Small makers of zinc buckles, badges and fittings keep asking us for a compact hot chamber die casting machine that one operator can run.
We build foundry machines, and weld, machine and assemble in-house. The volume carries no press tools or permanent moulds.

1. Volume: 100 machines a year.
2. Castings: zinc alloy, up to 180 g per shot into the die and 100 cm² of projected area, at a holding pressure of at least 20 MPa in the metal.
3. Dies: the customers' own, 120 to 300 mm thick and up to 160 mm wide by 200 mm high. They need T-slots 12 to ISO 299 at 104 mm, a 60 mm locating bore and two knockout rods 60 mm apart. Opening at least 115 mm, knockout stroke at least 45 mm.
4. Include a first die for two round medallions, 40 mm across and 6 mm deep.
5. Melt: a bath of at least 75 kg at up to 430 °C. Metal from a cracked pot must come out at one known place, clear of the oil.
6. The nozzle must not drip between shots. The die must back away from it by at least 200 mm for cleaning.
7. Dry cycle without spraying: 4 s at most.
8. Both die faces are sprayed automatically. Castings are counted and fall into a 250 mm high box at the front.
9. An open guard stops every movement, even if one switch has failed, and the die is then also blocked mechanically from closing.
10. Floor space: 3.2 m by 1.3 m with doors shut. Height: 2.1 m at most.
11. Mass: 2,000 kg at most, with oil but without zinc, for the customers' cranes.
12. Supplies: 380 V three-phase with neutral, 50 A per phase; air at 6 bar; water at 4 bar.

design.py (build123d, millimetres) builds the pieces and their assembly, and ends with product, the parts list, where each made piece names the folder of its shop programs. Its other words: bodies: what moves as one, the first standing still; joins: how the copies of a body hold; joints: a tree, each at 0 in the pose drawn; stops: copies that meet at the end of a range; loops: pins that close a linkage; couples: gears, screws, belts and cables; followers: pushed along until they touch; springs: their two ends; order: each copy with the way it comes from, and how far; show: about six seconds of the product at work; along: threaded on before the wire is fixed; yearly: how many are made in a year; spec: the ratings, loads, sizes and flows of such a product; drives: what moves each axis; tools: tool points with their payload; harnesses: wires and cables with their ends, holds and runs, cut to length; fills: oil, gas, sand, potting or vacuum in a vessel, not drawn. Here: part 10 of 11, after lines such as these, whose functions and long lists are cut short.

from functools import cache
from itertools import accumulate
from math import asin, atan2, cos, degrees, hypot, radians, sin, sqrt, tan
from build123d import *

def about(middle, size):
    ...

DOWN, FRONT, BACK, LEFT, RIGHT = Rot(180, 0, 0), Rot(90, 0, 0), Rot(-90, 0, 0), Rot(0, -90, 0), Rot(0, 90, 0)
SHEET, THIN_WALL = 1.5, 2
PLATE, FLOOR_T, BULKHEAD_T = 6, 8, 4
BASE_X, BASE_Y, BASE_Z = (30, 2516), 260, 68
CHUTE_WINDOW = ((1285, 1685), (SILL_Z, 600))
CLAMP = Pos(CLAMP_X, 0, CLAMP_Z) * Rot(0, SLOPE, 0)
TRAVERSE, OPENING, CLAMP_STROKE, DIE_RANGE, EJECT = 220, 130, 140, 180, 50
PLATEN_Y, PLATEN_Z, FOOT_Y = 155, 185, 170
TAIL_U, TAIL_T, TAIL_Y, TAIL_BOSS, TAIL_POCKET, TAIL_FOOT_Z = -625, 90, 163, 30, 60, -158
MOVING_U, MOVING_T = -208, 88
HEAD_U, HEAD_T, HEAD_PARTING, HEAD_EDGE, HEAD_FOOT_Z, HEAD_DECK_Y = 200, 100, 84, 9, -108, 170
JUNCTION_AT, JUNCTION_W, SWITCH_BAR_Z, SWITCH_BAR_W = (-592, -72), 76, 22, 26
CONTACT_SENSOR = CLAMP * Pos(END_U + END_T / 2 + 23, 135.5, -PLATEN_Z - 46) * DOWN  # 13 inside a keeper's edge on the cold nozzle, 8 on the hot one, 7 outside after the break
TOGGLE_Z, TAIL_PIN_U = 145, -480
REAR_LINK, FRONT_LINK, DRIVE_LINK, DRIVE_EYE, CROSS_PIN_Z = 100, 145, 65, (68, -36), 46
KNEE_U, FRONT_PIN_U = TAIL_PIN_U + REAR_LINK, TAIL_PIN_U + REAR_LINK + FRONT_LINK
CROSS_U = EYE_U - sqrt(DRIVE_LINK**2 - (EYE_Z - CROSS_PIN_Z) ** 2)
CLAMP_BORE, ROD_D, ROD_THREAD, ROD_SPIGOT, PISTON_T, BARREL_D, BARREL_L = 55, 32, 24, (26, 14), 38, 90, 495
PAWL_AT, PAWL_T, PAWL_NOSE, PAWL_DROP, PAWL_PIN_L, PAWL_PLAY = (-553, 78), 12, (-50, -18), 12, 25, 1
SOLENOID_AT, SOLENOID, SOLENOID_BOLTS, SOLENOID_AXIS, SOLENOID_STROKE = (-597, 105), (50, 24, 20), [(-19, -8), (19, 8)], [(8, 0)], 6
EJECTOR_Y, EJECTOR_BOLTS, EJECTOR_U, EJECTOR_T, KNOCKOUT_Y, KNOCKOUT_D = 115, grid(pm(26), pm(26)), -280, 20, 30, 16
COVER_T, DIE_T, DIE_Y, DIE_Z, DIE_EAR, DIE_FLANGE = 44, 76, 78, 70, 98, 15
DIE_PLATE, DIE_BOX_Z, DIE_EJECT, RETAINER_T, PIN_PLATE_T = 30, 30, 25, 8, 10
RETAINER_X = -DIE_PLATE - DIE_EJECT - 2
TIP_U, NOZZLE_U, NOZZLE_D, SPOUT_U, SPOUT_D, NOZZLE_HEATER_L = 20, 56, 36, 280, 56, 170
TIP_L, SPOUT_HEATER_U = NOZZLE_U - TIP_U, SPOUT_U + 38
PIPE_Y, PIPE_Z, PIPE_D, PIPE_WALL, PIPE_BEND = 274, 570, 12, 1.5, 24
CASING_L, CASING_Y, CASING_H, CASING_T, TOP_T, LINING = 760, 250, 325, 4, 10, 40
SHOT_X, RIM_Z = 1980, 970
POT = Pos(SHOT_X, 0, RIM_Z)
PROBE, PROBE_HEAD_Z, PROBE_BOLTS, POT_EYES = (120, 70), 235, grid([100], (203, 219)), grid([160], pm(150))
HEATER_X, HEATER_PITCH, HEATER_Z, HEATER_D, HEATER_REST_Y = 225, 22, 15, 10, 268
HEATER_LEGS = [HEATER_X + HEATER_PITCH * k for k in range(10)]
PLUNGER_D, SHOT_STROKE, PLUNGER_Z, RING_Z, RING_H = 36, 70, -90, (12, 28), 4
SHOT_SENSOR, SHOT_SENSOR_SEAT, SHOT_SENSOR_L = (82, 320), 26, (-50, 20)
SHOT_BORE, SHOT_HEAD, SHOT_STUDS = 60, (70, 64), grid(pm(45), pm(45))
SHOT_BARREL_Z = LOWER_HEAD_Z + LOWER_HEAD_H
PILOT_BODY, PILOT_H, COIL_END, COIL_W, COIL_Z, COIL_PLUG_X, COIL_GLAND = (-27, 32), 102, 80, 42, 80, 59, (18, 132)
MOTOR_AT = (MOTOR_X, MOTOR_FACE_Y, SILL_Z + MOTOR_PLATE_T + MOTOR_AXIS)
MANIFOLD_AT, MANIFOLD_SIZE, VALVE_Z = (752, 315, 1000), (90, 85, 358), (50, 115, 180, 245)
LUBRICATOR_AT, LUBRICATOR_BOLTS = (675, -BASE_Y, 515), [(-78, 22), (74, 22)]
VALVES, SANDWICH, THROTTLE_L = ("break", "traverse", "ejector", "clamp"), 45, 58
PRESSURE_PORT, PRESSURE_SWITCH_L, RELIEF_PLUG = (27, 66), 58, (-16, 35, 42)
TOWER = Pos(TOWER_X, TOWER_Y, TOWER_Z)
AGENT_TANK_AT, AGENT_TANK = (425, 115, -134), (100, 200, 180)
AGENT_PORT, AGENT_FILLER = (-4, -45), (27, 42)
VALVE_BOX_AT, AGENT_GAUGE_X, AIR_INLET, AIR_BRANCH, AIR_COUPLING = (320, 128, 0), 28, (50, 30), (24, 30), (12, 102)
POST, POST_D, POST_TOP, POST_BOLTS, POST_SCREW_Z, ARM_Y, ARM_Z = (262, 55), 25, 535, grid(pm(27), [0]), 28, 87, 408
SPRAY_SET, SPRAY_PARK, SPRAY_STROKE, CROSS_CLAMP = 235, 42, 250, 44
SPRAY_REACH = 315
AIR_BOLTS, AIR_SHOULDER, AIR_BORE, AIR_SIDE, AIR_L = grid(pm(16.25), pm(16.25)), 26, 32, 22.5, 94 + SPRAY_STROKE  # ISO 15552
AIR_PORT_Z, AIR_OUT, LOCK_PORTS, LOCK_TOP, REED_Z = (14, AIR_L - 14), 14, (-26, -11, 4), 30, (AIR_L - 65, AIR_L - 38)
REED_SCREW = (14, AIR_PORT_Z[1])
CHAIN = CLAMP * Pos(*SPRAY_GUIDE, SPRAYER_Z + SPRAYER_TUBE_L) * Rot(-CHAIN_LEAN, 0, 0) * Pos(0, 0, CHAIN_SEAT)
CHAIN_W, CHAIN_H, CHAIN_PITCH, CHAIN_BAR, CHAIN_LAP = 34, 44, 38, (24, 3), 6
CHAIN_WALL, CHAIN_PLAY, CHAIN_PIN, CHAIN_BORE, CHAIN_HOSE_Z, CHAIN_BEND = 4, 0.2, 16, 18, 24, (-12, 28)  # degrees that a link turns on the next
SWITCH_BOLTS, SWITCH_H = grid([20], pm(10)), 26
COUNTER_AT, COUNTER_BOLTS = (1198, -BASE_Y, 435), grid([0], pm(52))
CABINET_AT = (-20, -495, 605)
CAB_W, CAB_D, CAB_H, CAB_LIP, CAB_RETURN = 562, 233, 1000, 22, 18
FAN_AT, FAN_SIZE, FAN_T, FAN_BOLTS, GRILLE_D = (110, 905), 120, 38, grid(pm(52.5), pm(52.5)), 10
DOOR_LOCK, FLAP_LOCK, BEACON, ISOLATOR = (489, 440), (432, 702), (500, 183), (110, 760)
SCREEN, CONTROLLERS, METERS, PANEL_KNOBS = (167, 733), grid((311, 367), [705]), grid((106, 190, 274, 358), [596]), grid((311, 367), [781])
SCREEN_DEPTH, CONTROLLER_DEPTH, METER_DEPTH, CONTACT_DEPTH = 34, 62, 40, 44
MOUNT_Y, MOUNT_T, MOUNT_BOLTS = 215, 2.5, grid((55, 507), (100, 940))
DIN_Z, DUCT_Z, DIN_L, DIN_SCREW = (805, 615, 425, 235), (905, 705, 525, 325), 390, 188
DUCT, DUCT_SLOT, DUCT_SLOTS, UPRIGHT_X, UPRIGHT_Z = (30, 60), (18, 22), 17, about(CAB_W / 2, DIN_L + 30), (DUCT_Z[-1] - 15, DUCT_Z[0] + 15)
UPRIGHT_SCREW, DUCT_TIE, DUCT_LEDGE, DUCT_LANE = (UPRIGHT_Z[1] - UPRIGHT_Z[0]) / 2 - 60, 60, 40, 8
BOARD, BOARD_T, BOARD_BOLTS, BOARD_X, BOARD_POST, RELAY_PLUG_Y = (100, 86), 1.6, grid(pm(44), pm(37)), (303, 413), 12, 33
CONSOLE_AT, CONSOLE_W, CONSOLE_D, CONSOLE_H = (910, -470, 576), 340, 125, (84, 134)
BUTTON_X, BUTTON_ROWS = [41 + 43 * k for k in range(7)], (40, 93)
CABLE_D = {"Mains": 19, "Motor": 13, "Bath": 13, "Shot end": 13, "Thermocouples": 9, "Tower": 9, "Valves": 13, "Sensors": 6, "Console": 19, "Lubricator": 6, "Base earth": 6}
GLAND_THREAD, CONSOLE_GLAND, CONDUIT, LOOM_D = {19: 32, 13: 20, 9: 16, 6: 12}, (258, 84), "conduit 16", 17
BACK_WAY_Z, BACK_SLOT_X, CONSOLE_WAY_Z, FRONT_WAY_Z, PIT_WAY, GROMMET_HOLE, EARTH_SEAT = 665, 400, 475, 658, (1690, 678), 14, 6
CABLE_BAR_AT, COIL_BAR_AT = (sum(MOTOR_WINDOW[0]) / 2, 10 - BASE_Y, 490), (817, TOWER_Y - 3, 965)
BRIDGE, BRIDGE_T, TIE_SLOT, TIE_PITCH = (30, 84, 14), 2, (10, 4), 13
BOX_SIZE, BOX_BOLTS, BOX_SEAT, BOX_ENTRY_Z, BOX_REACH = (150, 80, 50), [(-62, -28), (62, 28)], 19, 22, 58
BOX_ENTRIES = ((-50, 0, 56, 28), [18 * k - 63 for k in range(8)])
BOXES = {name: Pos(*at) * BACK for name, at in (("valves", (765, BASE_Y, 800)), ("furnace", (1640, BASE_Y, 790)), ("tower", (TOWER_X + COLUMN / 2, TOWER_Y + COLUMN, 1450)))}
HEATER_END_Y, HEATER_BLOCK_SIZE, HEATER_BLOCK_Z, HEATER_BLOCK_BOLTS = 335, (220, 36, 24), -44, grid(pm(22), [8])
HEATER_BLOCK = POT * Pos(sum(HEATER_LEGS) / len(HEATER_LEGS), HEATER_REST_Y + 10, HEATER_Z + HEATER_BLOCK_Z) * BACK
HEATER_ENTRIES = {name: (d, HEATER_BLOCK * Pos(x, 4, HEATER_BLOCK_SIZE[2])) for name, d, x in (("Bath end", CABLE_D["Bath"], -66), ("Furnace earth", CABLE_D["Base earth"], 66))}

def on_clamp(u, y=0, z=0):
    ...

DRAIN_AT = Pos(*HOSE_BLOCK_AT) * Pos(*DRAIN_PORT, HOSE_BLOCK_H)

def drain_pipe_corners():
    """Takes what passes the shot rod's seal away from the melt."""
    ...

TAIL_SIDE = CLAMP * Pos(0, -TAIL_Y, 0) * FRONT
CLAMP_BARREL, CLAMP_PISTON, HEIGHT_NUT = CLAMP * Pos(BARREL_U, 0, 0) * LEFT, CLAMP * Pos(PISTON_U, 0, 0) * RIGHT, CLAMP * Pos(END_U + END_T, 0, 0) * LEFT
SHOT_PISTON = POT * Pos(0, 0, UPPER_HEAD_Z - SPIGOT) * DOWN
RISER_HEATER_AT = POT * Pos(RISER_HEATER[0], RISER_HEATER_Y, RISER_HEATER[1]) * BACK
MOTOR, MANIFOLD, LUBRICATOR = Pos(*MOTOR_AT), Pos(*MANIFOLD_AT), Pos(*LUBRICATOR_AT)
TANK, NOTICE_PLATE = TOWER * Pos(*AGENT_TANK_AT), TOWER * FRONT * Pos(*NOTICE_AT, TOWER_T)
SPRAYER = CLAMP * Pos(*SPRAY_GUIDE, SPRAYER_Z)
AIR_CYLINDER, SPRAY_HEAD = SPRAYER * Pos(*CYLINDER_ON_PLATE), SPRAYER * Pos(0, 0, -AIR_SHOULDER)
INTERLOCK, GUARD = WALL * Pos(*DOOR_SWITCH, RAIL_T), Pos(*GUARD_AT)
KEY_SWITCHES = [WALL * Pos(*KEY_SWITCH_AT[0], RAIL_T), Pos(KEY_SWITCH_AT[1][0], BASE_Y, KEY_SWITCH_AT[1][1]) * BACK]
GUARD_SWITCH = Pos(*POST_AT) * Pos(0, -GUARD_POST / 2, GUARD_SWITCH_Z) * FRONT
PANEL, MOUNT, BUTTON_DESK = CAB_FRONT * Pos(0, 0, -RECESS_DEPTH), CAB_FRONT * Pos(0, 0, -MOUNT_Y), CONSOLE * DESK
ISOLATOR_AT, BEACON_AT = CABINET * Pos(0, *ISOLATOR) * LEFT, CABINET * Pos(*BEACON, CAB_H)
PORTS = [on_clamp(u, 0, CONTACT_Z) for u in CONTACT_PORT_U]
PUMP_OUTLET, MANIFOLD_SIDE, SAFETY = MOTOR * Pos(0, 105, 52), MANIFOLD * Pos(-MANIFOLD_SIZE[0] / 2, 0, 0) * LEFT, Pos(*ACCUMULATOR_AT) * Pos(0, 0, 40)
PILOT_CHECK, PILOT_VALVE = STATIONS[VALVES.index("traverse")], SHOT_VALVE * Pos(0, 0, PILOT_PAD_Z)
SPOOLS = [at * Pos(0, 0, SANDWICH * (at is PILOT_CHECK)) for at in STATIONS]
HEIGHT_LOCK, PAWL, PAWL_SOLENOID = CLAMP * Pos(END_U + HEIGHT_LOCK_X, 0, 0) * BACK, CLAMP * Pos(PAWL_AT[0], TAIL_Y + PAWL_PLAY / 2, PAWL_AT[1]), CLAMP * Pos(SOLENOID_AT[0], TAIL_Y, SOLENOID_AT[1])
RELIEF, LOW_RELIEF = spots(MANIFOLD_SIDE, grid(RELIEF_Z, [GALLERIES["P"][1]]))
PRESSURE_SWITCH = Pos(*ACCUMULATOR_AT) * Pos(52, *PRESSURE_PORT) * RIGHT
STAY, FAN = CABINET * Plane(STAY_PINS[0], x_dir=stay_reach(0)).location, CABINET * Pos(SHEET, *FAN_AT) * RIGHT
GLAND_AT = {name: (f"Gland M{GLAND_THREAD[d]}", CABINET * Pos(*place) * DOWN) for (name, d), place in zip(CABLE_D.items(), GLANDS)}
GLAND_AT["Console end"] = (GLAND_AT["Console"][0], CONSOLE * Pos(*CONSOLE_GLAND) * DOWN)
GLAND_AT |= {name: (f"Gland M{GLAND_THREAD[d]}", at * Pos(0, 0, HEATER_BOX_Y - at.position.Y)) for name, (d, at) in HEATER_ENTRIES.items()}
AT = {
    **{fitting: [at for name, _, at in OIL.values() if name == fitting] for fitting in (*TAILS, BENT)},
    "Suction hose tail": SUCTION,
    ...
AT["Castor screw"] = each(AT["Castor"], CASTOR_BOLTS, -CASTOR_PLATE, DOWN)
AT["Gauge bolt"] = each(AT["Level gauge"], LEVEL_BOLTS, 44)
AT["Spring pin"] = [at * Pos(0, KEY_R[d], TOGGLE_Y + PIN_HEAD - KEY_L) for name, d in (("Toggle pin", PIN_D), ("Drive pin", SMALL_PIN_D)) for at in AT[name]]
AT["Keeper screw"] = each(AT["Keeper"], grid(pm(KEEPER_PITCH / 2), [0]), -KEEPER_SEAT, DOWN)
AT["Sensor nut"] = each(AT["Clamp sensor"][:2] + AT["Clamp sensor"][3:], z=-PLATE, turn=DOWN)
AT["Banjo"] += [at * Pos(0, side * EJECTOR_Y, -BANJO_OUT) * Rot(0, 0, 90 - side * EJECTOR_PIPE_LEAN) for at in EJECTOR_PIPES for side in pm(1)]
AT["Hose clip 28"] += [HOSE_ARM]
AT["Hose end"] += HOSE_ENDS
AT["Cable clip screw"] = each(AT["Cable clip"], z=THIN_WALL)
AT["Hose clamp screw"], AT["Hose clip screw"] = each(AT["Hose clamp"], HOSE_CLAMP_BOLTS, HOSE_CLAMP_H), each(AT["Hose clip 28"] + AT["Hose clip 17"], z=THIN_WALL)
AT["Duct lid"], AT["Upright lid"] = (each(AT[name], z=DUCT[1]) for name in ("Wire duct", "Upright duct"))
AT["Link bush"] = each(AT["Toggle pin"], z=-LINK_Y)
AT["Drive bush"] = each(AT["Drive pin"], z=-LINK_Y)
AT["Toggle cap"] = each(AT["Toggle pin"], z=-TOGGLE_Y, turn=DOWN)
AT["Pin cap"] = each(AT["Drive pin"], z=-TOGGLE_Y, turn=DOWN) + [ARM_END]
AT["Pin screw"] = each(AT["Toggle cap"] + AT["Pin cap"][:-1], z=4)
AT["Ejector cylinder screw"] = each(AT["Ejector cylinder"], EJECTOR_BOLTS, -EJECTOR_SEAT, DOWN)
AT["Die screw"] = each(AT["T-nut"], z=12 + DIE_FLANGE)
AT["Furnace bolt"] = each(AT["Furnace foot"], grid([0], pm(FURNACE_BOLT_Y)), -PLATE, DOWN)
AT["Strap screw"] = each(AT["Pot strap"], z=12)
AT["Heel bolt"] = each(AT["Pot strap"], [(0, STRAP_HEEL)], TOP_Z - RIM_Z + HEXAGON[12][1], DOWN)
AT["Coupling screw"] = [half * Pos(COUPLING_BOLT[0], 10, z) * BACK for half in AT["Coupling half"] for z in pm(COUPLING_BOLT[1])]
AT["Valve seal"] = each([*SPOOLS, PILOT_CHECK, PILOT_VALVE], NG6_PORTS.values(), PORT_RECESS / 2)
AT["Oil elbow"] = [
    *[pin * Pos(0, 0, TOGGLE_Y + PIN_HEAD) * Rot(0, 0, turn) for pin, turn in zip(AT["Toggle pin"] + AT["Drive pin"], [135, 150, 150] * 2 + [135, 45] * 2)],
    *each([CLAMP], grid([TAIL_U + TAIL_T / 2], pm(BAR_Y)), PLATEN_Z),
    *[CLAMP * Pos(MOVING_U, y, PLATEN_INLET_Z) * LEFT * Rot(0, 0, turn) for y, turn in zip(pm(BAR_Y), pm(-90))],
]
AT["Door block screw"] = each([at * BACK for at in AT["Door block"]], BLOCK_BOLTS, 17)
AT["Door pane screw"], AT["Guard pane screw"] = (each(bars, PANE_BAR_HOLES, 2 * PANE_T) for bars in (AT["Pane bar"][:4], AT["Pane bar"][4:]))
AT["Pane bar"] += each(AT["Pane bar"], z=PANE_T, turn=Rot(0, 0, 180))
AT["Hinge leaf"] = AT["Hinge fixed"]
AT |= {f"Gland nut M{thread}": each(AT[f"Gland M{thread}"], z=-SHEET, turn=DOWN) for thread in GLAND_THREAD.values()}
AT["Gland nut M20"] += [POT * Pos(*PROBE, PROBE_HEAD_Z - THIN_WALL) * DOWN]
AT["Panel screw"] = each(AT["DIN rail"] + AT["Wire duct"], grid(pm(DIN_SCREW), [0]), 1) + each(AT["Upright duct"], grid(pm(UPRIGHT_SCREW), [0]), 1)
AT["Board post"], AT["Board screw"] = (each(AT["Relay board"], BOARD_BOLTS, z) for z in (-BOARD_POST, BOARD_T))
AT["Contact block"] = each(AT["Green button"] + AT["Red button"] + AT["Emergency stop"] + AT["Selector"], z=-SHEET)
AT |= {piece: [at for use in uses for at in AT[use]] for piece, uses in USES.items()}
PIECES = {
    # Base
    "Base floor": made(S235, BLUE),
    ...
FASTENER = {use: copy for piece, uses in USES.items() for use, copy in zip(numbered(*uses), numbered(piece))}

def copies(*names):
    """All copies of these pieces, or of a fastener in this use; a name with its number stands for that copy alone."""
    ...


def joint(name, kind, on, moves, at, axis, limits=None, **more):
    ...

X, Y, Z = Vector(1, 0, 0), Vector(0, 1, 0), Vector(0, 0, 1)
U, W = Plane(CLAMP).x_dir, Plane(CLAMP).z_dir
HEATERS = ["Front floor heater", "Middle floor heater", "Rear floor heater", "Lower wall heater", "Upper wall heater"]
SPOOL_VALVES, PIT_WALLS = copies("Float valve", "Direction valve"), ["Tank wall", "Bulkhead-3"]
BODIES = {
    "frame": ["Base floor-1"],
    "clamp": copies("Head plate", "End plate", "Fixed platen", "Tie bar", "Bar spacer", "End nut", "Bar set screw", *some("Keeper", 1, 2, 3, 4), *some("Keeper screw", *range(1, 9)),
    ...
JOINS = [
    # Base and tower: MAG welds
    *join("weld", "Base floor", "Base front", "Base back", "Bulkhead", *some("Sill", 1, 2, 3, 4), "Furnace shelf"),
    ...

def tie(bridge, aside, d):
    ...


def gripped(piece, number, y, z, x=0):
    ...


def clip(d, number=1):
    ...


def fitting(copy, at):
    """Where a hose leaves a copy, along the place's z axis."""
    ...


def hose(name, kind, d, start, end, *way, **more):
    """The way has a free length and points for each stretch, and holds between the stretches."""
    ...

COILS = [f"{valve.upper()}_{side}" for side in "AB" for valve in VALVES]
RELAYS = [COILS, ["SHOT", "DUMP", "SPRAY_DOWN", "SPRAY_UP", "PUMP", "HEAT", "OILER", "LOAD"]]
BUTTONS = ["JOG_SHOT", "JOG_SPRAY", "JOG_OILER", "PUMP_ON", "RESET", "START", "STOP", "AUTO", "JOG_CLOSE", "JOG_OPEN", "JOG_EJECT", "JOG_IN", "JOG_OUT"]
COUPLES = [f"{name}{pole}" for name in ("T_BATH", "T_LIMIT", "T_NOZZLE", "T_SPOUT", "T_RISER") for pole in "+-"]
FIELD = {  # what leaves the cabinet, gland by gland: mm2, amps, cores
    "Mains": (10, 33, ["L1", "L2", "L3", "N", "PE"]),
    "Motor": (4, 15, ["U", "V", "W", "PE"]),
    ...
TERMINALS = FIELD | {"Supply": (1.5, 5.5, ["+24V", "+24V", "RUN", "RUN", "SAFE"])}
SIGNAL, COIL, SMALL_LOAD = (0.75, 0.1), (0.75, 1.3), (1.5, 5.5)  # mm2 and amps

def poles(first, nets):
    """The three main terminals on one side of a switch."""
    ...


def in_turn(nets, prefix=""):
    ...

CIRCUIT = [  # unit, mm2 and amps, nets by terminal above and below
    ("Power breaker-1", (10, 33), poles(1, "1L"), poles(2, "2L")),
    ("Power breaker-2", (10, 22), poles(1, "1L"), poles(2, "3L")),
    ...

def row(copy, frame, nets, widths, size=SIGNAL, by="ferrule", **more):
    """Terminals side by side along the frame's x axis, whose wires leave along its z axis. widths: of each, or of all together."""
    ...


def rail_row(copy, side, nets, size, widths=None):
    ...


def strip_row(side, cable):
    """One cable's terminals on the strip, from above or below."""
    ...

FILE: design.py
def board_row(number, side, nets, size):
    """nets: by pin, the machine's name and the board's."""
    frame = AT["Relay board"][number - 1] * Pos(0, 0, 6) * (BACK, FRONT)[side] * Pos(0, 0, BOARD[1] / 2)
    places = {str(pin): (frame * Pos(5.08 * (4.5 - pin, pin - 7)[side], 0)).position for pin in nets}
    machine, board = [{str(pin): names[k] for pin, names in nets.items()} for k in (0, 1)]
    return row(f"Relay board-{number}", frame, machine, 0, size, duct=1 + side, ref=f"J{1 + side}", names=board, places=places)


def earth_row(number, size, **more):
    return row(f"Earth stud-{number}", AT["Earth stud"][number - 1] * Pos(0, 0, EARTH_SEAT) * RIGHT, {"1": "PE"}, 0, (size, 0), "ring M6", **more)


def in_cabinet(*points):
    return [Vector(CABINET_AT) + Vector(point) for point in points]


ISOLATOR_X, DUCT_Y = 40, MOUNT_Y - DUCT[1] / 2
STRIP_ROWS = {f"{name} terminals": strip_row(0, name) | {"size": FIELD["Mains"][:2]} for name in TERMINALS}

ROWS = {
    **{f"Isolator {name}": row("Isolator-1", ISOLATOR_AT * Pos(side * 35, 0, -ISOLATOR_X) * Rot(0, 90 * side, 90), poles(first, nets), 45, FIELD["Mains"][:2],
                               way=in_cabinet((ISOLATOR_X, ISOLATOR[0], ISOLATOR[1] + side * 72), *[(ISOLATOR_X - 20, DUCT_Y, z) for z in (ISOLATOR[1] + side * 72, DUCT_Z[level])]), level=level)
       for name, side, first, nets, level in (("in", -1, 1, "L", 2), ("out", 1, 2, "1L", 0))},
    **{f"{copy} {('above', 'below')[side]}": rail_row(copy, side, nets, size) for copy, size, *sides in CIRCUIT for side, nets in enumerate(sides)},
    **{f"Board {k} in": board_row(k, 0, {9 - n: (f"{net}_IN", f"IN{n}") for n, net in enumerate(nets, 1)}, SIGNAL) for k, nets in enumerate(RELAYS, 1)},
    **{f"Board {k} out": board_row(k, 1, {1: ("SAFE", "+24VA"), 7: ("0V", "0V"), 13: (feed, "+24VB")} | {2 + n + (n > 4): (net, f"OUT{n}") for n, net in enumerate(nets, 1)}, COIL)
       for k, nets, feed in zip((1, 2), RELAYS, ("SAFE", "RUN"))},
    "Beacon": row("Beacon base-1", BEACON_AT * DOWN, in_turn(["BEACON", "0V"]), 6, by="lead", way=in_cabinet((*BEACON, CAB_H - 40))),
    "Fan": row("Cabinet fan-1", FAN * Pos(-8, FAN_SIZE / 2, FAN_T / 2) * BACK, in_turn(["8L", "N"]), 6, by="lead", way=in_cabinet((SHEET + FAN_T / 2, DUCT_Y + 14, DUCT_Z[0] + 8)), level=0),
    "Cabinet earth": earth_row(1, 10, way=in_cabinet((EARTH_SEAT + SHEET, DUCT_Y, 200), (UPRIGHT_X[0], DUCT_Y, 270))),
}
DOOR_ROWS = {
    "Door earth": earth_row(2, 4),
    **{f"Meter {k}": row(f"Panel meter-{k}", at * DOWN * Pos(0, 0, METER_DEPTH), in_turn(nets), 40, size)
       for k, (at, nets, size) in enumerate(zip(AT["Panel meter"], (("8L", "N"), ("+24V", "0V"), ("5L", "9L"), ("6L", "10L")), (SIGNAL, SIGNAL, SMALL_LOAD, SMALL_LOAD)), 1)},
    "Screen": row("Touch screen-1", PANEL * Pos(*SCREEN, -SCREEN_DEPTH) * DOWN, in_turn(["+24V", "0V", "BUS_A", "BUS_B"]), 20),
    **{f"Controller {k}": row(f"Heat controller-{k}", at * DOWN * Pos(0, 0, CONTROLLER_DEPTH), in_turn(["8L", "N", f"{zone}+", f"{zone}-", "+24V", f"{zone}_OK", f"T_{zone}+", f"T_{zone}-"]), 40)
       for k, (at, zone) in enumerate(zip(AT["Heat controller"], ("BATH", "NOZZLE")), 1)},
    **{f"Switch {k}": row(f"Contact block-{k}", AT["Contact block"][k - 1] * DOWN * Pos(0, 0, CONTACT_DEPTH), {"13": "+24V", "14": net}, 20) for k, net in ((15, "BATH_ON"), (16, "NOZZLE_ON"))},
}
CONSOLE_ROWS = {
    "Door switch": row("Door switch-1", INTERLOCK * Pos(0, -15, 9) * FRONT, {"13": "GUARD1", "14": "DOOR1"}, 4),
    "Key switch": row("Key switch-1", KEY_SWITCHES[0] * Pos(0, -15, 9) * FRONT, {"11": "GUARD2", "12": "DOOR2"}, 4),
    "Counter": row("Drop counter-1", Pos(*COUNTER_AT) * Pos(36, -15, 0) * RIGHT, in_turn(["+24V", "0V", "COUNT"]), 6),
    **{f"Button {k}": row(f"Contact block-{k}", at * DOWN * Pos(0, 0, CONTACT_DEPTH), {"13": "+24V", "14": net} if net else dict(zip(("11", "12", "21", "22"), ("E1", "E2", "E3", "E4"))), 20)
       for k, (at, net) in sorted(enumerate(zip(AT["Contact block"], [*BUTTONS[:7], None, *BUTTONS[7:]]), 1), key=lambda item: -item[1][0].position.X)},
    "Console earth": earth_row(4, 0.75),
}


# ---------------------------------------------------------------- Wiring
FREE_LENGTHS = {  # from hold to hold
    "Cabinet door": (None, None, None, 340),
    "Mains": (245, 800),
    "Motor": (240, 1000),
    "Bath": (240, 215, 770, 254, 484, 254, 680, 545, 89),
    "Shot end": (240, 215, 765, 254, 484, 254, 205),
    "Thermocouples": (240, 235, 760, 254, 484, 254, 145),
    "Valves": (240, 215, 765, 310),
    "Tower": (240, 235, 760, 251, 205, 245, 384, 200),
    "Sensors": (240, 240, 695, 620),
    "Lubricator": (240, 240),
    "Base earth": (250, 235),
    **{f"Coil {net.lower()}": (120, length) for net, length in zip(COILS, (200, 280, 340, 420, 195, 330, 300, 370))},
    "Relief coil": (440, 330),
    "Low-pressure coil": (440, 190),
    "Pressure switch": (200, 384, 555),
    "Dump valve": (200, 384, 405),
    "Guard switch": (315, 280),
    "Air valves": (360,),
    "Sensor opened": (140,),
    "Sensor near": (225,),
    "Sensor met": (305,),
    "Sensor locked": (355,),
    "Sensor retracted": (400,),
    "Sensor contact": (570, 220),
    "Pawl solenoid": (265, 245),
    "Spout heater": (410, 440),
    "Riser heater": (455, 320),
    "Shot valve": (360, 460, 320, 425),
    "Bath probe": (320, 425, 440),
    "Nozzle heater": (69, 520, 400, 545, 105),
    "Furnace earth": (92, 310),
    "Shot sensor": (470, 425, 380),
    "Guard key": (55,),
    "Sprayer": (407, *[2 * CHAIN_PITCH] * (len(AT["Outer chain link"]) - 1), 133, 215, 235, 255, 270, 445, 430, 210, 220),
}


def colour(net):
    """IEC 60204-1, and IEC 60584-3 for type K."""
    if net.startswith("T_"):
        return "green" if net[-1] == "+" else "white"
    return {"PE": "green-yellow", "N": "blue", "0V": "grey"}.get(net, "black" if net.strip("0123456789") in "LHUVW" else "violet")


def connect(sources, rows, star=False):
    """Gives each terminal of the rows a wire from the last one of its net, or in a star from the sources; the wires, by the two rows that they join."""
    known, wires = {}, {}
    for name, here in (sources | rows).items():
        for pin, net in here["nets"].items():
            earlier = known.setdefault(net, [])
            feeds = [entry for entry in earlier if entry[0] in sources] if star else []
            for source, other in [] if name in sources else [feeds[0 if "earth" in name else len(earlier) % len(feeds)]] if feeds else earlier[-1:]:
                mm2, amps = SIGNAL if pin[0] in "AS" or pin in ("97", "98") else min(here["size"], (sources | rows)[source]["size"], *[SMALL_LOAD] * (net == "+24V"))
                alias = here.get("names", {}).get(pin, net)
                wires.setdefault((source, name), []).append([net if alias == net else f"{net}>{alias}", f"{source}.{other}", f"{name}.{pin}", f"{mm2} mm2 {colour(net)}", amps * (net != "PE")])
            earlier.append((name, pin))
    return wires


def end_at(terminals, pins=None):
    pins = pins or terminals["nets"]
    places = {pin: terminals["places"][pin] for pin in pins}
    in_line = [place for pin, place in terminals["places"].items() if pin in pins]
    end = {"at": (in_line[0] + in_line[-1]) / 2, "out": terminals["out"]}
    return end | ({"board": terminals["on"], "ref": terminals["ref"], "keyed": "coding pins", "fitted_in_place": True} if "ref" in terminals else {"on": terminals["on"], "by": terminals["by"], "pins": places})


def ends_of(rows, wires):
    used = [end.rpartition(".") for wire in wires for end in wire[1:3]]
    return {name: end_at(rows[name], [pin for other, _, pin in used if other == name]) for name, _, _ in used}


def harness(name, ends, *routes, **load):
    """A route goes from an end or hold to another, by points and holds. A stretch that has no free length is dressed by hand; a word in a tuple is the cover from there on."""
    holds, runs, lengths = [], [], iter(FREE_LENGTHS.get(name, ()))
    for route in routes:
        via, cover = [], {}
        for station in route:
            if isinstance(station, dict):
                holds += [station] * (station not in holds)
                station = f"hold {holds.index(station) + 1}"
            if isinstance(station, tuple) and len(station) < 2:
                cover = dict(zip(["cover"], station))
                continue
            via.append(station)
            if isinstance(station, str) and len(via) > 1:
                stations = ends | {f"hold {k}": hold for k, hold in enumerate(holds, 1)}
                length, duct = next(lengths, None), main_duct([Vector(stations[stop]["at"] if isinstance(stop, str) else stop) for stop in via])
                runs.append(cover | ({"via": via, "dressed": True} | ({"in": duct} if duct else {}) if length is None else {"via": [via[0], length, *via[1:]]}))
                via = [station]
    return {"name": name, "ends": ends, "holds": {f"hold {k}": hold for k, hold in enumerate(holds, 1)}, "runs": runs, **load}


def into_duct(end, duct, play=0, aside=4):
    """By the nearest slot, in which the bundle has this play."""
    at, level, middle = end["at"], CABINET_AT[2] + DUCT_Z[duct], CABINET_AT[0] + CAB_W / 2
    slot = min((middle + DUCT_SLOT[1] * (k - DUCT_SLOTS // 2) for k in range(DUCT_SLOTS)), key=lambda x: abs(x - at.X))
    x = slot + max(-play, min(play, at.X - slot))
    return [Vector(x, at.Y, at.Z + end["out"].Z * min(26, abs(level - at.Z) - DUCT[0] / 2 - 1))] * (abs(x - at.X) > 0.5) + [Vector(x, at.Y, level + aside * end["out"].Z)]


def main_duct(points):
    """The duct, if there is one, that holds most of this way."""
    stretches = [(a - Vector(CABINET_AT), b - Vector(CABINET_AT)) for a, b in zip(points, points[1:])]
    ducts = {f"Wire duct-{k}": (Z, z) for k, z in enumerate(DUCT_Z, 1)} | {f"Upright duct-{k}": (X, x) for k, x in enumerate(UPRIGHT_X, 1)}
    for name, (way, middle) in ducts.items():
        inside = sum((b - a).length for a, b in stretches if all(abs(end.dot(way) - middle) < DUCT[0] / 2 and abs(end.Y - DUCT_Y) < DUCT[1] / 2 for end in (a, b)))
        if inside > 0.6 * sum((b - a).length for a, b in stretches):
            return name


def duct_harness(lane, names, wires):
    """From row to row through the ducts; mains wires rise on the left, the others on the right, tied to the wall at both ends of the rise."""
    rows, right = ROWS | STRIP_ROWS, wires[0][3].split()[-1] in ("violet", "grey")
    ends, d = ends_of(rows, wires), 1.2 * sqrt(sum((0.95 + 1.65 * sqrt(float(wire[3].split()[0]))) ** 2 for wire in wires))
    play, aside, deep = max(0, (DUCT_SLOT[0] - d) / 2 - 1), ((DUCT[0] - d) / 2 - 2) * (1 if right and lane % 2 else -1), DUCT_LEDGE + DUCT_LANE * (lane // 2 % 2) * (d < 8)
    levels = [rows[name].get("duct", rows[name].get("level")) for name in names]
    crosses = levels[0] == levels[1] and ends[names[0]]["out"].dot(ends[names[1]]["out"]) < -0.5
    past = {name: (2 if d > 8 and ends[name]["out"].Z < 0 else -5) if crosses else min(abs(aside), 8 - lane % 3 * (d < 8)) for name in names}
    ways = [rows[name].get("way") or into_duct(ends[name], rows[name]["duct"], play, past[name]) for name in names]
    x, y, _ = in_cabinet((UPRIGHT_X[right] + aside, MOUNT_Y - deep, 0))[0]
    rise = [Vector(x, y, way[-1].Z) for way, level in zip(ways, levels) if level is not None and levels[0] != levels[1]]
    if len(rise) == 2:
        up = 1 if levels[0] > levels[1] else -1
        rise[1:1] = [{"tie": f"Upright duct-{1 + right}", "at": Vector(x, y, CABINET_AT[2] + DUCT_Z[level] + side * DUCT_TIE), "along": up * Z}
                     for level, side in zip(levels, (up, -up))]
    return harness(" to ".join(names), ends, [names[0], *ways[0], *rise, *ways[1][::-1], names[1]], wires=wires,
                   after="Isolator-1" if any("way" in rows[name] for name in names) else FASTENER["Board screw-1"])


def gland(name):
    piece, at = GLAND_AT[name]
    return {"by": f"{piece}-{AT[piece].index(at) + 1}", "at": (at * Pos(0, 0, 8)).position, "along": Plane(at).z_dir}


def fork(at, along):
    return {"at": Vector(at), "along": along}


def entry(copy, at, by="screw"):
    return {"on": copy, "by": by, "at": at.position, "out": Plane(at).z_dir, "row": Plane(at).x_dir, "pitch": 1}


def box_entry(box, side, k):
    """A gland of a terminal box: side 0 is below, and those above count from the left."""
    return entry(f"Terminal box-{list(BOXES).index(box) + 1}", BOXES[box] * Pos(BOX_ENTRIES[side][k], 0, BOX_ENTRY_Z) * (BACK, FRONT)[side] * Pos(0, 0, BOX_REACH))


def cable(name, start, end, d, size, cores, *way, kind="oil-resistant cable", **more):
    pins = zip(cores, *[list(side.get("pins", in_turn(cores))) for side in (start, end)])
    made_of = {"kind": f"{len(cores)}x{size[0]} {kind}", "d": d, "from": "a", "to": "b", "cores": [[net, a, b, colour(net), size[1] * (net != "PE" and net not in COUPLES)] for net, a, b in pins]}
    return harness(name, {"a": start, "b": end}, ["a", *way, "b"], cables=[made_of], **more)


def cabinet_exit(name):
    """From the terminal strip down to the gland."""
    start, hold = end_at(strip_row(1, name))["at"], gland(name)
    return [start - 60 * Z, hold["at"] + 70 * Z, hold]


def into_base(name):
    """From the gland over the bar in the motor's window."""
    x, y, _ = gland(name)["at"]
    z = CABLE_BAR_AT[2] + CABLE_D[name] / 2
    return [(x, y, z), {"tie": "Cable bar-1", "at": Vector(x, CABLE_BAR_AT[1], z), "along": Y}, (x, -170, z)]


def along_back(name, lane, count):
    """Across the motor bay, out by the slot in the back, and over so many tie bridges."""
    z, ties = BACK_WAY_Z - lane, [tie(f"back {k}", lane, CABLE_D[name]) for k in range(count)]
    return [*into_base(name), (BACK_SLOT_X - 90, BASE_Y - 70, z), (BACK_SLOT_X + 30, ties[0]["at"].Y, z), *ties]


def field_cable(name, end, *way, **more):
    mm2, amps, cores = FIELD[name]
    return cable(name, end_at(strip_row(1, name)), end, CABLE_D[name], (mm2, amps), cores, *cabinet_exit(name), *way, **more)


def up_into(end, lane):
    return (end["at"].X, end["at"].Y, BACK_WAY_Z - lane)


def coil_cable(k, net):
    """From the valve box over its cable bar and up beside the solenoids, the highest valve outermost."""
    side, level = (-1, 1)[k // len(VALVES)], k % len(VALVES)
    start, end = box_entry("valves", 1, round(3.5 + side * (level + 0.5))), entry(SPOOL_VALVES[level], SPOOLS[level] * Pos(side * 80, 0, 70) * Rot(0, 90 * side, 0))
    x, y, z = end["at"] + end["out"] * (28 + 7 * level)
    bar = {"tie": "Cable bar-2", "at": (AT["Cable bar"][1] * Pos(TIE_PITCH * (side * (3 + level) - 4), 0, 3)).position, "along": Z}
    return cable(f"Coil {net.lower()}", start, end, 6, COIL, [net, "0V", "PE"], bar, (x, y + 40, MANIFOLD_AT[2] + 15), (x, y, z))


def on_pipe(copy, at, along=Z):
    """A tie round an oil pipe or a post, clear of the heat."""
    return {"tie": copy, "at": Vector(at), "along": along}


def on_riser(z, turn):
    return on_pipe("Pull riser-1", Vector(PORTS[0].X, PIPE_Y, z) + Vector(PIPE_D / 2 + 3, 0).rotate(Axis.Z, turn))


def to_furnace_box(name, k, end, size, cores, *way, **more):
    """In a loop from the top of the box, and up the first riser."""
    start, out = box_entry("furnace", 1, k), 8 * (7 - k)
    return cable(name, start, end, 6, size, cores, start["at"] + Z * (28 + out), (1720, 335 + out, 870), (1735, 340 + out, 770), (1757, 310, 740), on_riser(790 + 2 * out, 45 * (7 - k)), *way, **more)


def heater_wires(k, phase):
    legs = [(POT * Pos(x, HEATER_END_Y, HEATER_Z)).position for x in HEATER_LEGS[2 * k : 2 * k + 2]]
    block = end_at(row("Heater block-1", HEATER_BLOCK * Pos(2 * HEATER_PITCH * (k - 2), -8, HEATER_BLOCK_SIZE[2]), in_turn([phase, "N"]), 2 * HEATER_PITCH, by="screw"))
    ends = {"block": block, **{f"leg {n}": {"on": f"{HEATERS[-1 - k]}-1", "by": "screw", "at": at, "out": Y} for n, at in enumerate(legs, 1)}}
    routes = [["block", ("white sleeve",), (block["at"].X, at.Y + 25, block["at"].Z), at + 25 * Y, f"leg {n}"] for n, at in enumerate(legs, 1)]
    return harness(f"{HEATERS[-1 - k]} leads", ends, *routes, wires=[[net, f"block.{n}", f"leg {n}.1", f"1.5 mm2 {colour(net)} PTFE", 9.1] for n, net in enumerate((phase, "N"), 1)], after="Heater clamp-1")


def console_harness():
    """In conduit along the base, behind the lubricator; in the console a trunk runs between the rows of buttons."""
    rows = {"Strip": strip_row(1, "Console")} | CONSOLE_ROWS
    wires = [wire for some_wires in connect({"Strip": rows["Strip"]}, CONSOLE_ROWS).values() for wire in some_wires]
    ends, d, inlet = ends_of(rows, wires), CABLE_D["Console"], gland("Console end")
    wall, jamb, trunk = tie("console 0", 0, d + 3), CHUTE_WINDOW[0][0] - 20, CONSOLE_AT[2] + 26
    split, low, high = fork(wall["at"] + 90 * X, X), tie("console 1", TIE_PITCH, 7), tie("console 1", 2 * TIE_PITCH, 7)
    drop, rise = [(*tuple(hold["at"])[:2], CONSOLE_WAY_Z) for hold in (gland("Console"), inlet)]
    forks = {x: fork((CONSOLE_AT[0] + x + 18, inlet["at"].Y, trunk), X) for x in BUTTON_X[:5]}
    first, (switch, key, counter) = forks[BUTTON_X[4]], (ends[name]["at"] for name in list(CONSOLE_ROWS)[:3])
    routes = [["Strip", *cabinet_exit("Console"), (CONDUIT,), drop, *[(x, -BASE_Y - 13, CONSOLE_WAY_Z) for x in about(LUBRICATOR_AT[0], 200)], wall, split, split["at"] + 60 * X,
               rise, inlet, (), (*rise[:2], trunk), *list(forks.values())[::-1]],
              [split, ("sleeve",), split["at"] + 20 * X, low["at"] - 80 * X, low, (jamb, counter.Y, low["at"].Z), (jamb, counter.Y, counter.Z), "Counter"],
              [split, ("sleeve",), split["at"] + 20 * X, high["at"] - 80 * X, high, *[(jamb, high["at"].Y, z) for z in (high["at"].Z, FRONT_WAY_Z)], tie("front", 0, 7), tie("interlock", 0, 7),
               (switch.X, switch.Y, FRONT_WAY_Z), "Door switch"],
              [tie("front", 0, 7), ("sleeve",), tie("front", 0, 7)["at"] + 30 * X, (key.X, key.Y, FRONT_WAY_Z + 12), "Key switch"]]
    for name in list(CONSOLE_ROWS)[3:]:
        foot = ends[name]["at"] + ends[name]["out"] * (14 if "Button" in name else 45)
        near = min(forks.values(), key=lambda hold: abs(hold["at"].X - 18 - foot.X))
        way = [(foot.X + 24 * ("earth" in name), near["at"].Y, trunk)] if foot.X < first["at"].X else [first["at"] - 12 * X, (first["at"].X - 12, foot.Y + (-16, 12)[foot.Y > inlet["at"].Y], foot.Z - 4)]
        routes.append([near, *way, foot, name])
    return harness("Console", ends, *routes, wires=wires, after="Selector-1")


def door_harness():
    """Gathered in the left duct, twisted along the hinge, and spread behind the instruments."""
    sources = {name: terminals for name, terminals in (ROWS | STRIP_ROWS).items() if "duct" in terminals}
    wires = [wire for some_wires in connect(sources, DOOR_ROWS).values() for wire in some_wires]
    ends, (left, top) = ends_of(sources | DOOR_ROWS, wires), in_cabinet((UPRIGHT_X[0], DUCT_Y - 12, 0), (0, 112, 643))
    ducts = {k: fork((left.X, left.Y, left.Z + DUCT_Z[k] - 35), Z) for k in (1, 2, 3)}
    spread = {x: fork(top + x * X, X) for x in (80, 145, 250, 335)}
    wall, door = tie("cabinet", 0, LOOM_D), tie("door", 0, LOOM_D)
    routes = [[*ducts.values(), ("spiral",), *in_cabinet((UPRIGHT_X[0], DUCT_Y - 12, 90)), wall["at"] - 60 * Z, wall, door, door["at"] + 35 * Z, top + Vector(50, -45, -150), top + 45 * X, *spread.values()]]
    for name, end in ends.items():
        at = end["at"]
        if name in sources:
            hold = ducts[sources[name]["duct"]]
            routes.append([name, *into_duct(end, sources[name]["duct"]), hold["at"] + 35 * Z, hold])
        elif name == "Door earth":
            routes.append([door, door["at"] + 30 * Z, (at.X, at.Y + 8, door["at"].Z + 30), at + 25 * Z, name])
        else:
            hold = [hold for hold in spread.values() if hold["at"].X < at.X - 15][-1]
            routes.append([hold, (at.X, top.Y, top.Z), (at.X, min(top.Y, at.Y + 16), at.Z), name])
    return harness("Cabinet door", ends, *routes, wires=wires)


def valve_port(k, z=60):
    return fitting("Spray valve box-1", TOWER * Pos(*VALVE_BOX_AT) * Pos(-46, 20 * k - 30, z) * LEFT)


def lock_port(k):
    return fitting("Air lock valve-1", AT["Air lock valve"][0] * Pos(LOCK_PORTS[k], -LOCK_TOP, AIR_OUT) * FRONT)


def knee_port(name):
    return fitting(f"{name}-1", AT[name][0] * Pos(0, 8 - LOCK_TOP, AIR_OUT) * FRONT)


def sprayer_harness():
    """Air for the cylinder, mist for the jets and the reed switch's lead, from the valve box through the lid and the chain."""
    webs = [gripped("Outer chain link", k, 0, CHAIN_HOSE_Z, CHAIN_PITCH / 2) for k in range(len(AT["Outer chain link"]), 0, -1)]
    gather, spread = tie("tower head", 0, 16), fork(on_clamp(92, 22, 748), -U)
    far = {
        "down": (lock_port(0), [(35, 40, 730), (0, 60, 660), (0, 76, 560), (55, 76, 460)]),
        "up": (lock_port(1), [(45, 35, 730), (18, 55, 660), (22, 76, 560), (72, 76, 460)]),
        "mist": (knee_port("Feed elbow"), [(50, 30, 742), (35, 75, 722), (70, 106, 702)]),
        "reed": (entry("Reed switch-1", AIR_CYLINDER * Pos(REED_SCREW[0], AIR_SIDE + 6, REED_Z[1] - 4) * BACK, "lead"), [(60, 28, 742), (50, 70, 700), (85, 105, 660), (99, 90, 652)]),
    }
    near = {name: valve_port(k) | ({"by": "screw"} if name == "reed" else {}) for k, name in enumerate(far)}
    routes = [[gather, ("ties",), (1025, 370, 1838), (1060, 377, 1880), (1150, 352, 1885), (1215, 349, 1858), webs[0], (), *webs[1:], (CHAIN * Pos(0, 0, CHAIN_HOSE_Z)).position, spread]]
    routes += [[f"{name} valve", (1040, end["at"].Y - 10, 1700), (1010, 350, 1705), gather] for name, end in near.items()]
    routes += [[spread, *[on_clamp(*point) for point in way], name] for name, (_, way) in far.items()]
    kinds = [{"kind": f"black PU hose {d}x{d - 2}", "d": d} for d in (8, 8, 6)]
    kinds += [{"kind": "2x0.25 chain cable", "d": 3.5, "cores": [["+24V", "1", "1", "brown", 0.1], ["HEAD_UP", "2", "2", "blue", 0.1]]}]
    ends = {f"{name} valve": end for name, end in near.items()} | {name: end for name, (end, _) in far.items()}
    return harness("Sprayer", ends, *routes, cables=[kind | {"from": f"{name} valve", "to": name} for kind, name in zip(kinds, far)])


AIR_HOSES = [
    hose("Air supply", "black PU hose", 12, fitting("Air inlet-1", TOWER * Pos(*AIR_INLET) * Pos(-AIR_COUPLING[0], 0, AIR_COUPLING[1]) * LEFT), {"by": "open", "at": (825, 500, 1000), "out": Z}, 840,
         (825, 360, 1715), (812, 375, 1600), (825, 440, 1400)),
    hose("Air feed", "black PU hose", 10, fitting("Air inlet-1", TOWER * Pos(*AIR_INLET) * Pos(AIR_BRANCH[0], 0, AIR_BRANCH[1]) * RIGHT), valve_port(0, AIR_BRANCH[1]), 225, after="Air inlet-1"),
    hose("Agent suction", "black PU hose", 10, fitting("Spray valve box-1", TOWER * Pos(*VALVE_BOX_AT) * Pos(54, 22, 200) * RIGHT),
         fitting("Agent cock-1", TANK * Pos(*AGENT_PORT, AGENT_TANK[2] + PLATE) * Pos(0, 130, 28) * BACK), 300, (1280, 480, 1840), (1287, 540, 1800), (1276, 580, 1745)),
    hose("Cylinder top", "black PU hose", 8, lock_port(2), knee_port("Air elbow"), 268),
    sprayer_harness(),
]
PANEL_WIRES = [duct_harness(lane, names, wires) for lane, (names, wires) in enumerate(connect(STRIP_ROWS, ROWS, star=True).items())]
JUNCTION = TAIL_SIDE * Pos(*JUNCTION_AT, 12)
BOX_INLETS = {"Valves": box_entry("valves", 0, 1), "Tower": box_entry("tower", 0, 0), "Thermocouples": box_entry("furnace", 0, 0), "Shot end": box_entry("furnace", 0, 1)}
COLUMN_Y, BOX_CLOSED = BOX_INLETS["Tower"]["at"].Y, {"after": "@heater box"}
FIELD_CABLES = [
    field_cable("Mains", {"by": "open", "at": (-10, 0, CABLE_D["Mains"] / 2 + 1), "out": -Y}, (65, -375, 500), (-10, -200, 400), (-10, -120, CABLE_D["Mains"] / 2 + 1), kind="rubber cable"),
    field_cable("Motor", entry("Motor case-1", MOTOR * Pos(-55, -135, 152) * LEFT), (110, -375, 500), (20, -345, 440), (0, -330, 290), (110, -320, 290), (150, -290, 450), (150, 55, 450)),
    field_cable("Bath", entry("Heater block-1", HEATER_ENTRIES["Bath end"][1]), *along_back("Bath", 26, 4), (1700, 281, 639), (1750, 295, 639), (2080, 295, 639),
                (2110, 271, 639), tie("furnace", 26, 13), (2238, 271, 639), (2238, 440, 780), (2238, 470, 900), gland("Bath end") | BOX_CLOSED, kind="silicone cable", after="@console"),
    *[field_cable(name, BOX_INLETS[name], *along_back(name, lane, count), up_into(BOX_INLETS[name], lane), kind=kind)
      for name, lane, count, kind in (("Shot end", 13, 4, "silicone cable"), ("Thermocouples", 0, 4, "type K extension cable"), ("Valves", -26, 1, "oil-resistant cable"))],
    field_cable("Tower", BOX_INLETS["Tower"], *along_back("Tower", -13, 2), (828, 285, 682), tie("column side", 0, 9), (835, COLUMN_Y + 10, 705), (895, COLUMN_Y, 745), *[tie(f"column {k}", 26, 9) for k in (0, 1)],
                (895, COLUMN_Y, 1280), (875, COLUMN_Y, 1350)),
    field_cable("Sensors", entry("Junction box-1", JUNCTION * Pos(-25, -56) * FRONT), *into_base("Sensors"), (425, -188, 700), (425, -188, 930), (440, -143, 990), tie("bed", 0, 13), ("conduit 12",),
                (470, -200, 1110), (590, -205, 1105), (740, -205, 985), kind="chain cable"),
    field_cable("Lubricator", entry("Lubricator pump-1", LUBRICATOR * Pos(-70, -85, 25) * LEFT), (440, -375, 540), (560, -345, 540)),
    field_cable("Base earth", end_at(earth_row(3, 10)), (475, -375, 545), (505, -290, 545), (520, -BASE_Y - EARTH_SEAT, 510)),
]
UNIT_CABLES = [
    *[coil_cable(k, net) for k, net in enumerate(COILS)],
    cable("Dump valve", box_entry("tower", 0, 2), entry("Safety block-1", SAFETY * Pos(0, 85, 0) * BACK), 6, COIL, ["DUMP", "0V", "PE"],
          (975, COLUMN_Y, 1350), (955, COLUMN_Y, 1280), *[tie(f"column {k}", -26, 6) for k in (1, 0)], (955, COLUMN_Y, 730), (1090, COLUMN_Y, 690), (1090, COLUMN_Y, 600)),
    cable("Pressure switch", box_entry("tower", 0, 1), entry("Pressure switch-1", PRESSURE_SWITCH * Pos(0, 0, PRESSURE_SWITCH_L), "lead"), 4, (0.34, 0.1), ["+24V", "CHARGED"],
          *[tie(f"column {k}", 0, 4) for k in (1, 0)], (940, COLUMN_Y + 10, 700), (1200, 470, 670), (1235, 400, 630)),
    cable("Relief coil", box_entry("valves", 0, 2), entry("Relief valve-1", RELIEF * Pos(*RELIEF_PLUG) * LEFT), 6, COIL, ["LOAD", "0V", "PE"],
          (815, 300, 710), (810, 380, 760), tie("manifold", -26, 6), (780, 425, 1190), (680, 420, 1240)),
    cable("Low-pressure coil", box_entry("valves", 0, 3), entry("Low-pressure valve-1", LOW_RELIEF * Pos(*RELIEF_PLUG) * LEFT), 6, COIL, ["LOW", "0V", "PE"],
          (790, 300, 715), (780, 380, 760), tie("manifold", -13, 6), (760, 425, 1085), (690, 425, 1075)),
    cable("Sensor contact", box_entry("valves", 0, 0), entry("Clamp sensor-4", CONTACT_SENSOR * Pos(0, 0, 32), "lead"), 4, (0.34, 0.1), ["+24V", "0V", "CONTACT"],
          (695, 275, 715), (660, 270, 760), (600, 270, 900), (500, 215, 925), tie("rear deck", -26, 4), (285, 155, 940), (320, 138, 1030)),
    cable("Pawl solenoid", entry("Junction box-1", JUNCTION * Pos(1 - JUNCTION_W / 2, 30) * LEFT), entry("Pawl solenoid-1", PAWL_SOLENOID * Pos(-SOLENOID[0] / 2, 10) * LEFT, "lead"), 4, (0.5, 0.4), ["SAFE", "0V"],
          on_clamp(-660, -170, -30), on_clamp(-710, -100, 35), {"by": "tape", "on": "Clamp barrel-1", "at": on_clamp(-720, 0, BARREL_D / 2 + 2), "along": Y}, on_clamp(-700, 130, 80)),
    cable("Guard switch", box_entry("tower", 1, 7), entry("Guard switch-1", GUARD_SWITCH * Pos(0, 32, 10) * BACK, "lead"), 4, (0.34, 0.1), ["+24V", "GUARD1"],
          (988, COLUMN_Y, 1540), (1040, COLUMN_Y, 1540), (1085, 360, 1510), tie("tower skirt", 0, 4), (1195, 340, 1480), (1180, 320, 1425), (1175, 255, 1440), (1207, 245, 1440)),
    cable("Guard key", box_entry("furnace", 1, 3), entry("Key switch-2", KEY_SWITCHES[1] * Pos(30, 0, SWITCH_H / 2) * RIGHT), 4, (0.34, 0.1), ["+24V", "GUARD2"]),
    cable("Air valves", box_entry("tower", 1, 6), entry("Spray valve box-1", TOWER * Pos(*VALVE_BOX_AT) * Pos(0, 46, 50) * BACK), 6, (0.5, 0.3), ["SPRAY_DOWN", "SPRAY_UP", "0V", "+24V", "HEAD_UP"],
          (970, COLUMN_Y, 1570), (1100, 530, 1620), (1170, 530, 1690)),
    *[cable(f"Sensor {net.lower()}", entry("Junction box-1", JUNCTION * Pos(x, 56) * BACK), entry(f"Clamp sensor-{number}", at * Pos(0, 0, 32), "lead"), 4, (0.34, 0.1), ["+24V", "0V", net],
            (JUNCTION * Pos(x, 76)).position, (JUNCTION * Pos(x + 8, 90, 44 + 6 * k)).position, (at * Pos(0, 0, 52 + 6 * k)).position)
      for k, (number, net, x) in enumerate([(1, "OPENED", 24), (5, "NEAR", 8), (6, "MET", -8), (2, "LOCKED", -24)]) for at in [AT["Clamp sensor"][number - 1]]],

    cable("Sensor retracted", entry("Junction box-1", JUNCTION * Pos(JUNCTION_W / 2 - 1, -20, 8) * RIGHT), entry("Clamp sensor-3", AT["Clamp sensor"][2] * Pos(0, 0, 32), "lead"), 4, (0.34, 0.1), ["+24V", "0V", "RETRACTED"],
          on_clamp(-450, -205, -125), on_clamp(-330, -240, -100), on_clamp(-275, -225, -35), kind="chain cable"),
    to_furnace_box("Spout heater", 5, entry("Spout heater-1", CLAMP * Pos(SPOUT_HEATER_U + 70, SPOUT_D / 2 + 5, 0) * BACK, "lead"), (0.75, 4.6), ["H5", "N", "PE", *COUPLES[6:8]],
                   (1775, 298, 930), (1795, 240, 1012), kind="silicone cable"),
    cable("Riser heater", box_entry("furnace", 0, 3), entry("Riser heater-1", RISER_HEATER_AT * Pos(0, 0, 20), "lead"), 6, (0.75, 3.7), ["H6", "N", "PE", *COUPLES[8:]],
          (1672, 300, 695), (1750, 325, 680), (1950, 295, 700), on_pipe("Push riser-1", (PORTS[1].X, PIPE_Y + PIPE_D / 2 + 3, 790)), (1960, 305, 900), (1932, 260, 985), kind="white mica-insulated cable"),
    to_furnace_box("Shot valve", 6, entry("Pilot valve-1", PILOT_VALVE * Pos(COIL_GLAND[0], 0, COIL_GLAND[1]) * LEFT), COIL, ["SHOT", "0V", "PE"],
                   (1790, 285, 930), (1850, 210, 1050), clip(6), (1878, 105, 1260), (1870, 45, 1345), on_pipe("Shot stud-2", (POT * Pos(*SHOT_STUDS[1], SHOT_BARREL_Z + 66) * Pos(-9, 0)).position),
                   (1890, 75, 1530), (1885, 70, 1600), (1900, 50, 1680), (1925, 15, 1758), (1965, 2, 1790), kind="silicone cable"),
    to_furnace_box("Bath probe", 7, entry("Bath probe-1", POT * Pos(*PROBE, 266), "lead"), (0.5, 0), COUPLES[:4],
                   (1830, 290, 920), (1960, 320, 1000), on_pipe("Drain pipe-1", (DRAIN_AT * Pos(drain_pipe_corners()[2]) * Pos(-9, 0, -70)).position),
                   (2010, 280, 1240), (2090, 110, 1285), kind="grey type K extension cable"),
    to_furnace_box("Shot sensor", 4, entry("Shot sensor-1", AT["Shot sensor"][0] * Pos(0, 0, SHOT_SENSOR_L[1]), "lead"), (0.5, 0.1), ["+24V", "0V", "PLUNGER_UP"],
                   (1790, 320, 930), (1950, 345, 1000), on_pipe("Drain pipe-1", (DRAIN_AT * Pos(drain_pipe_corners()[2]) * Pos(0, 9, -70)).position),
                   (1995, 290, 1250), (SHOT_X, 190, 1290), kind="silicone cable"),
    cable("Nozzle heater", box_entry("furnace", 0, 2), entry("Nozzle heater-1", CLAMP * Pos(NOZZLE_U + 10 + NOZZLE_HEATER_L, -22.5, 0) * RIGHT, "lead"), 6, (0.75, 5.5), ["H4", "N", "PE", *COUPLES[4:6]],
          *[{"by": f"Grommet-{k}", "at": AT["Grommet"][k - 1].position, "along": Y} for k in (2, 1)], (PIT_WAY[0], -290, PIT_WAY[1]),
          (1692, -290, 620), (1715, -285, 570), (1742, -285, 610), (1740, -280, 690), on_pipe("Pull pipe-1", (PORTS[0].X - PIPE_D / 2 - 3, -PIPE_Y, 787)), (1730, -295, 900), (1745, -290, 1010),
          on_clamp(385, -100), {"by": "tape", "on": "Spout heater-1", "at": on_clamp(SPOUT_HEATER_U + 15, -SPOUT_D / 2 - 8), "along": U}, kind="white mica-insulated cable", after="Shot frame-1"),  # glass tape
    *[heater_wires(k, phase) for k, phase in enumerate(("H1", "H1", "H2", "H2", "H3"))],
    cable("Furnace earth", entry("Heater block-1", HEATER_ENTRIES["Furnace earth"][1]), end_at(earth_row(5, 4)), HEATER_ENTRIES["Furnace earth"][0], (4, 0), ["PE"],
          gland("Furnace earth") | BOX_CLOSED, (2370, 440, 915), (2370, 400, 885), (2370, CASING_Y + EARTH_SEAT, 865), kind="silicone cable", after="@console"),
]
WIRING = [*PANEL_WIRES, door_harness(), console_harness(), *FIELD_CABLES, *UNIT_CABLES]


TOGGLE_SETS = list(zip(("upper", "lower"), (1, -1)))
CAB_HINGE, FLAP_HINGE, GUARD_HINGE = (AT["Hinge fixed"][k].position for k in (2, 4, 0))

product = {
    "name": "Hot chamber die casting machine, 25 tonnes",
    "yearly": 100,
    "pieces": {name: piece if "bought" in piece else {"folder": name.lower().replace(" ", "_"), **piece} for name, piece in PIECES.items()},
    "bodies": BODIES,
    "joins": JOINS,
    "joints": [
        joint("traverse", "slide", "frame", "clamp", on_clamp(HEAD_U, 0, -PLATEN_Z), -U, [0, TRAVERSE]),  # its first 20 mm, the break from the nozzle, and 10 in reserve have pistons of their own
        joint("die height", "slide", "clamp", "tail", on_clamp(TAIL_U), -U, [0, DIE_RANGE]),
        joint("height nut", "hinge", "clamp", "height nut", HEIGHT_NUT.position, U, holds_by=copies("Height lock pad", "Height nut")),
        joint("clamp stroke", "slide", "tail", "crosshead", on_clamp(CROSS_U), -U, [0, CLAMP_STROKE]),
        joint("die opening", "slide", "tail", "platen", on_clamp(MOVING_U), -U, [0, OPENING]),
        # The links' hinges follow the clamp stroke, by 85, 128 and 56 degrees, and have no range of their own
        *[joint(f"{name} tail pin", "hinge", "tail", f"{name} rear links", on_clamp(TAIL_PIN_U, 0, side * TOGGLE_Z), side * Y) for name, side in TOGGLE_SETS],
        *[joint(f"{name} knee", "hinge", f"{name} rear links", f"{name} front link", on_clamp(KNEE_U, 0, side * TOGGLE_Z), side * Y) for name, side in TOGGLE_SETS],
        *[joint(f"{name} drive pin", "hinge", "crosshead", f"{name} drive link", on_clamp(CROSS_U, 0, side * CROSS_PIN_Z), side * Y) for name, side in TOGGLE_SETS],
        joint("ejector", "slide", "platen", "ejector", on_clamp(EJECTOR_U), U, [0, EJECT], after={"clamp stroke": CLAMP_STROKE}),
        joint("die pins", "slide", "platen", "die pins", on_clamp(RETAINER_X - COVER_T), U, [0, DIE_EJECT], after={"clamp stroke": CLAMP_STROKE}),
        joint("pawl solenoid", "slide", "tail", "pawl plunger", (PAWL_SOLENOID * Pos(0, *SOLENOID_AXIS[0])).position, -U, [0, SOLENOID_STROKE], after={"clamp stroke": CLAMP_STROKE}),
        joint("safety pawl", "hinge", "tail", "pawl", PAWL.position, -Y, [0, PAWL_DROP], after={"clamp stroke": CLAMP_STROKE}),
        joint("shot", "slide", "frame", "plunger", SHOT_PISTON.position, -Z, [0, SHOT_STROKE]),
        joint("pump", "hinge", "frame", "pump rotor", MOTOR_AT, Y),
        joint("sprayer setting", "slide", "clamp", "sprayer", on_clamp(POST[0], ARM_Y, ARM_Z), -U, [-SPRAY_PARK, SPRAY_REACH], holds_by=copies("Arm screw-1", "Sprayer arm"), after={"traverse": 0}),
        joint("spray", "slide", "sprayer", "spray head", SPRAYER.position, -W, [0, SPRAY_STROKE], after={"traverse": 0, "clamp stroke": CLAMP_STROKE, "sprayer setting": SPRAY_SET}),
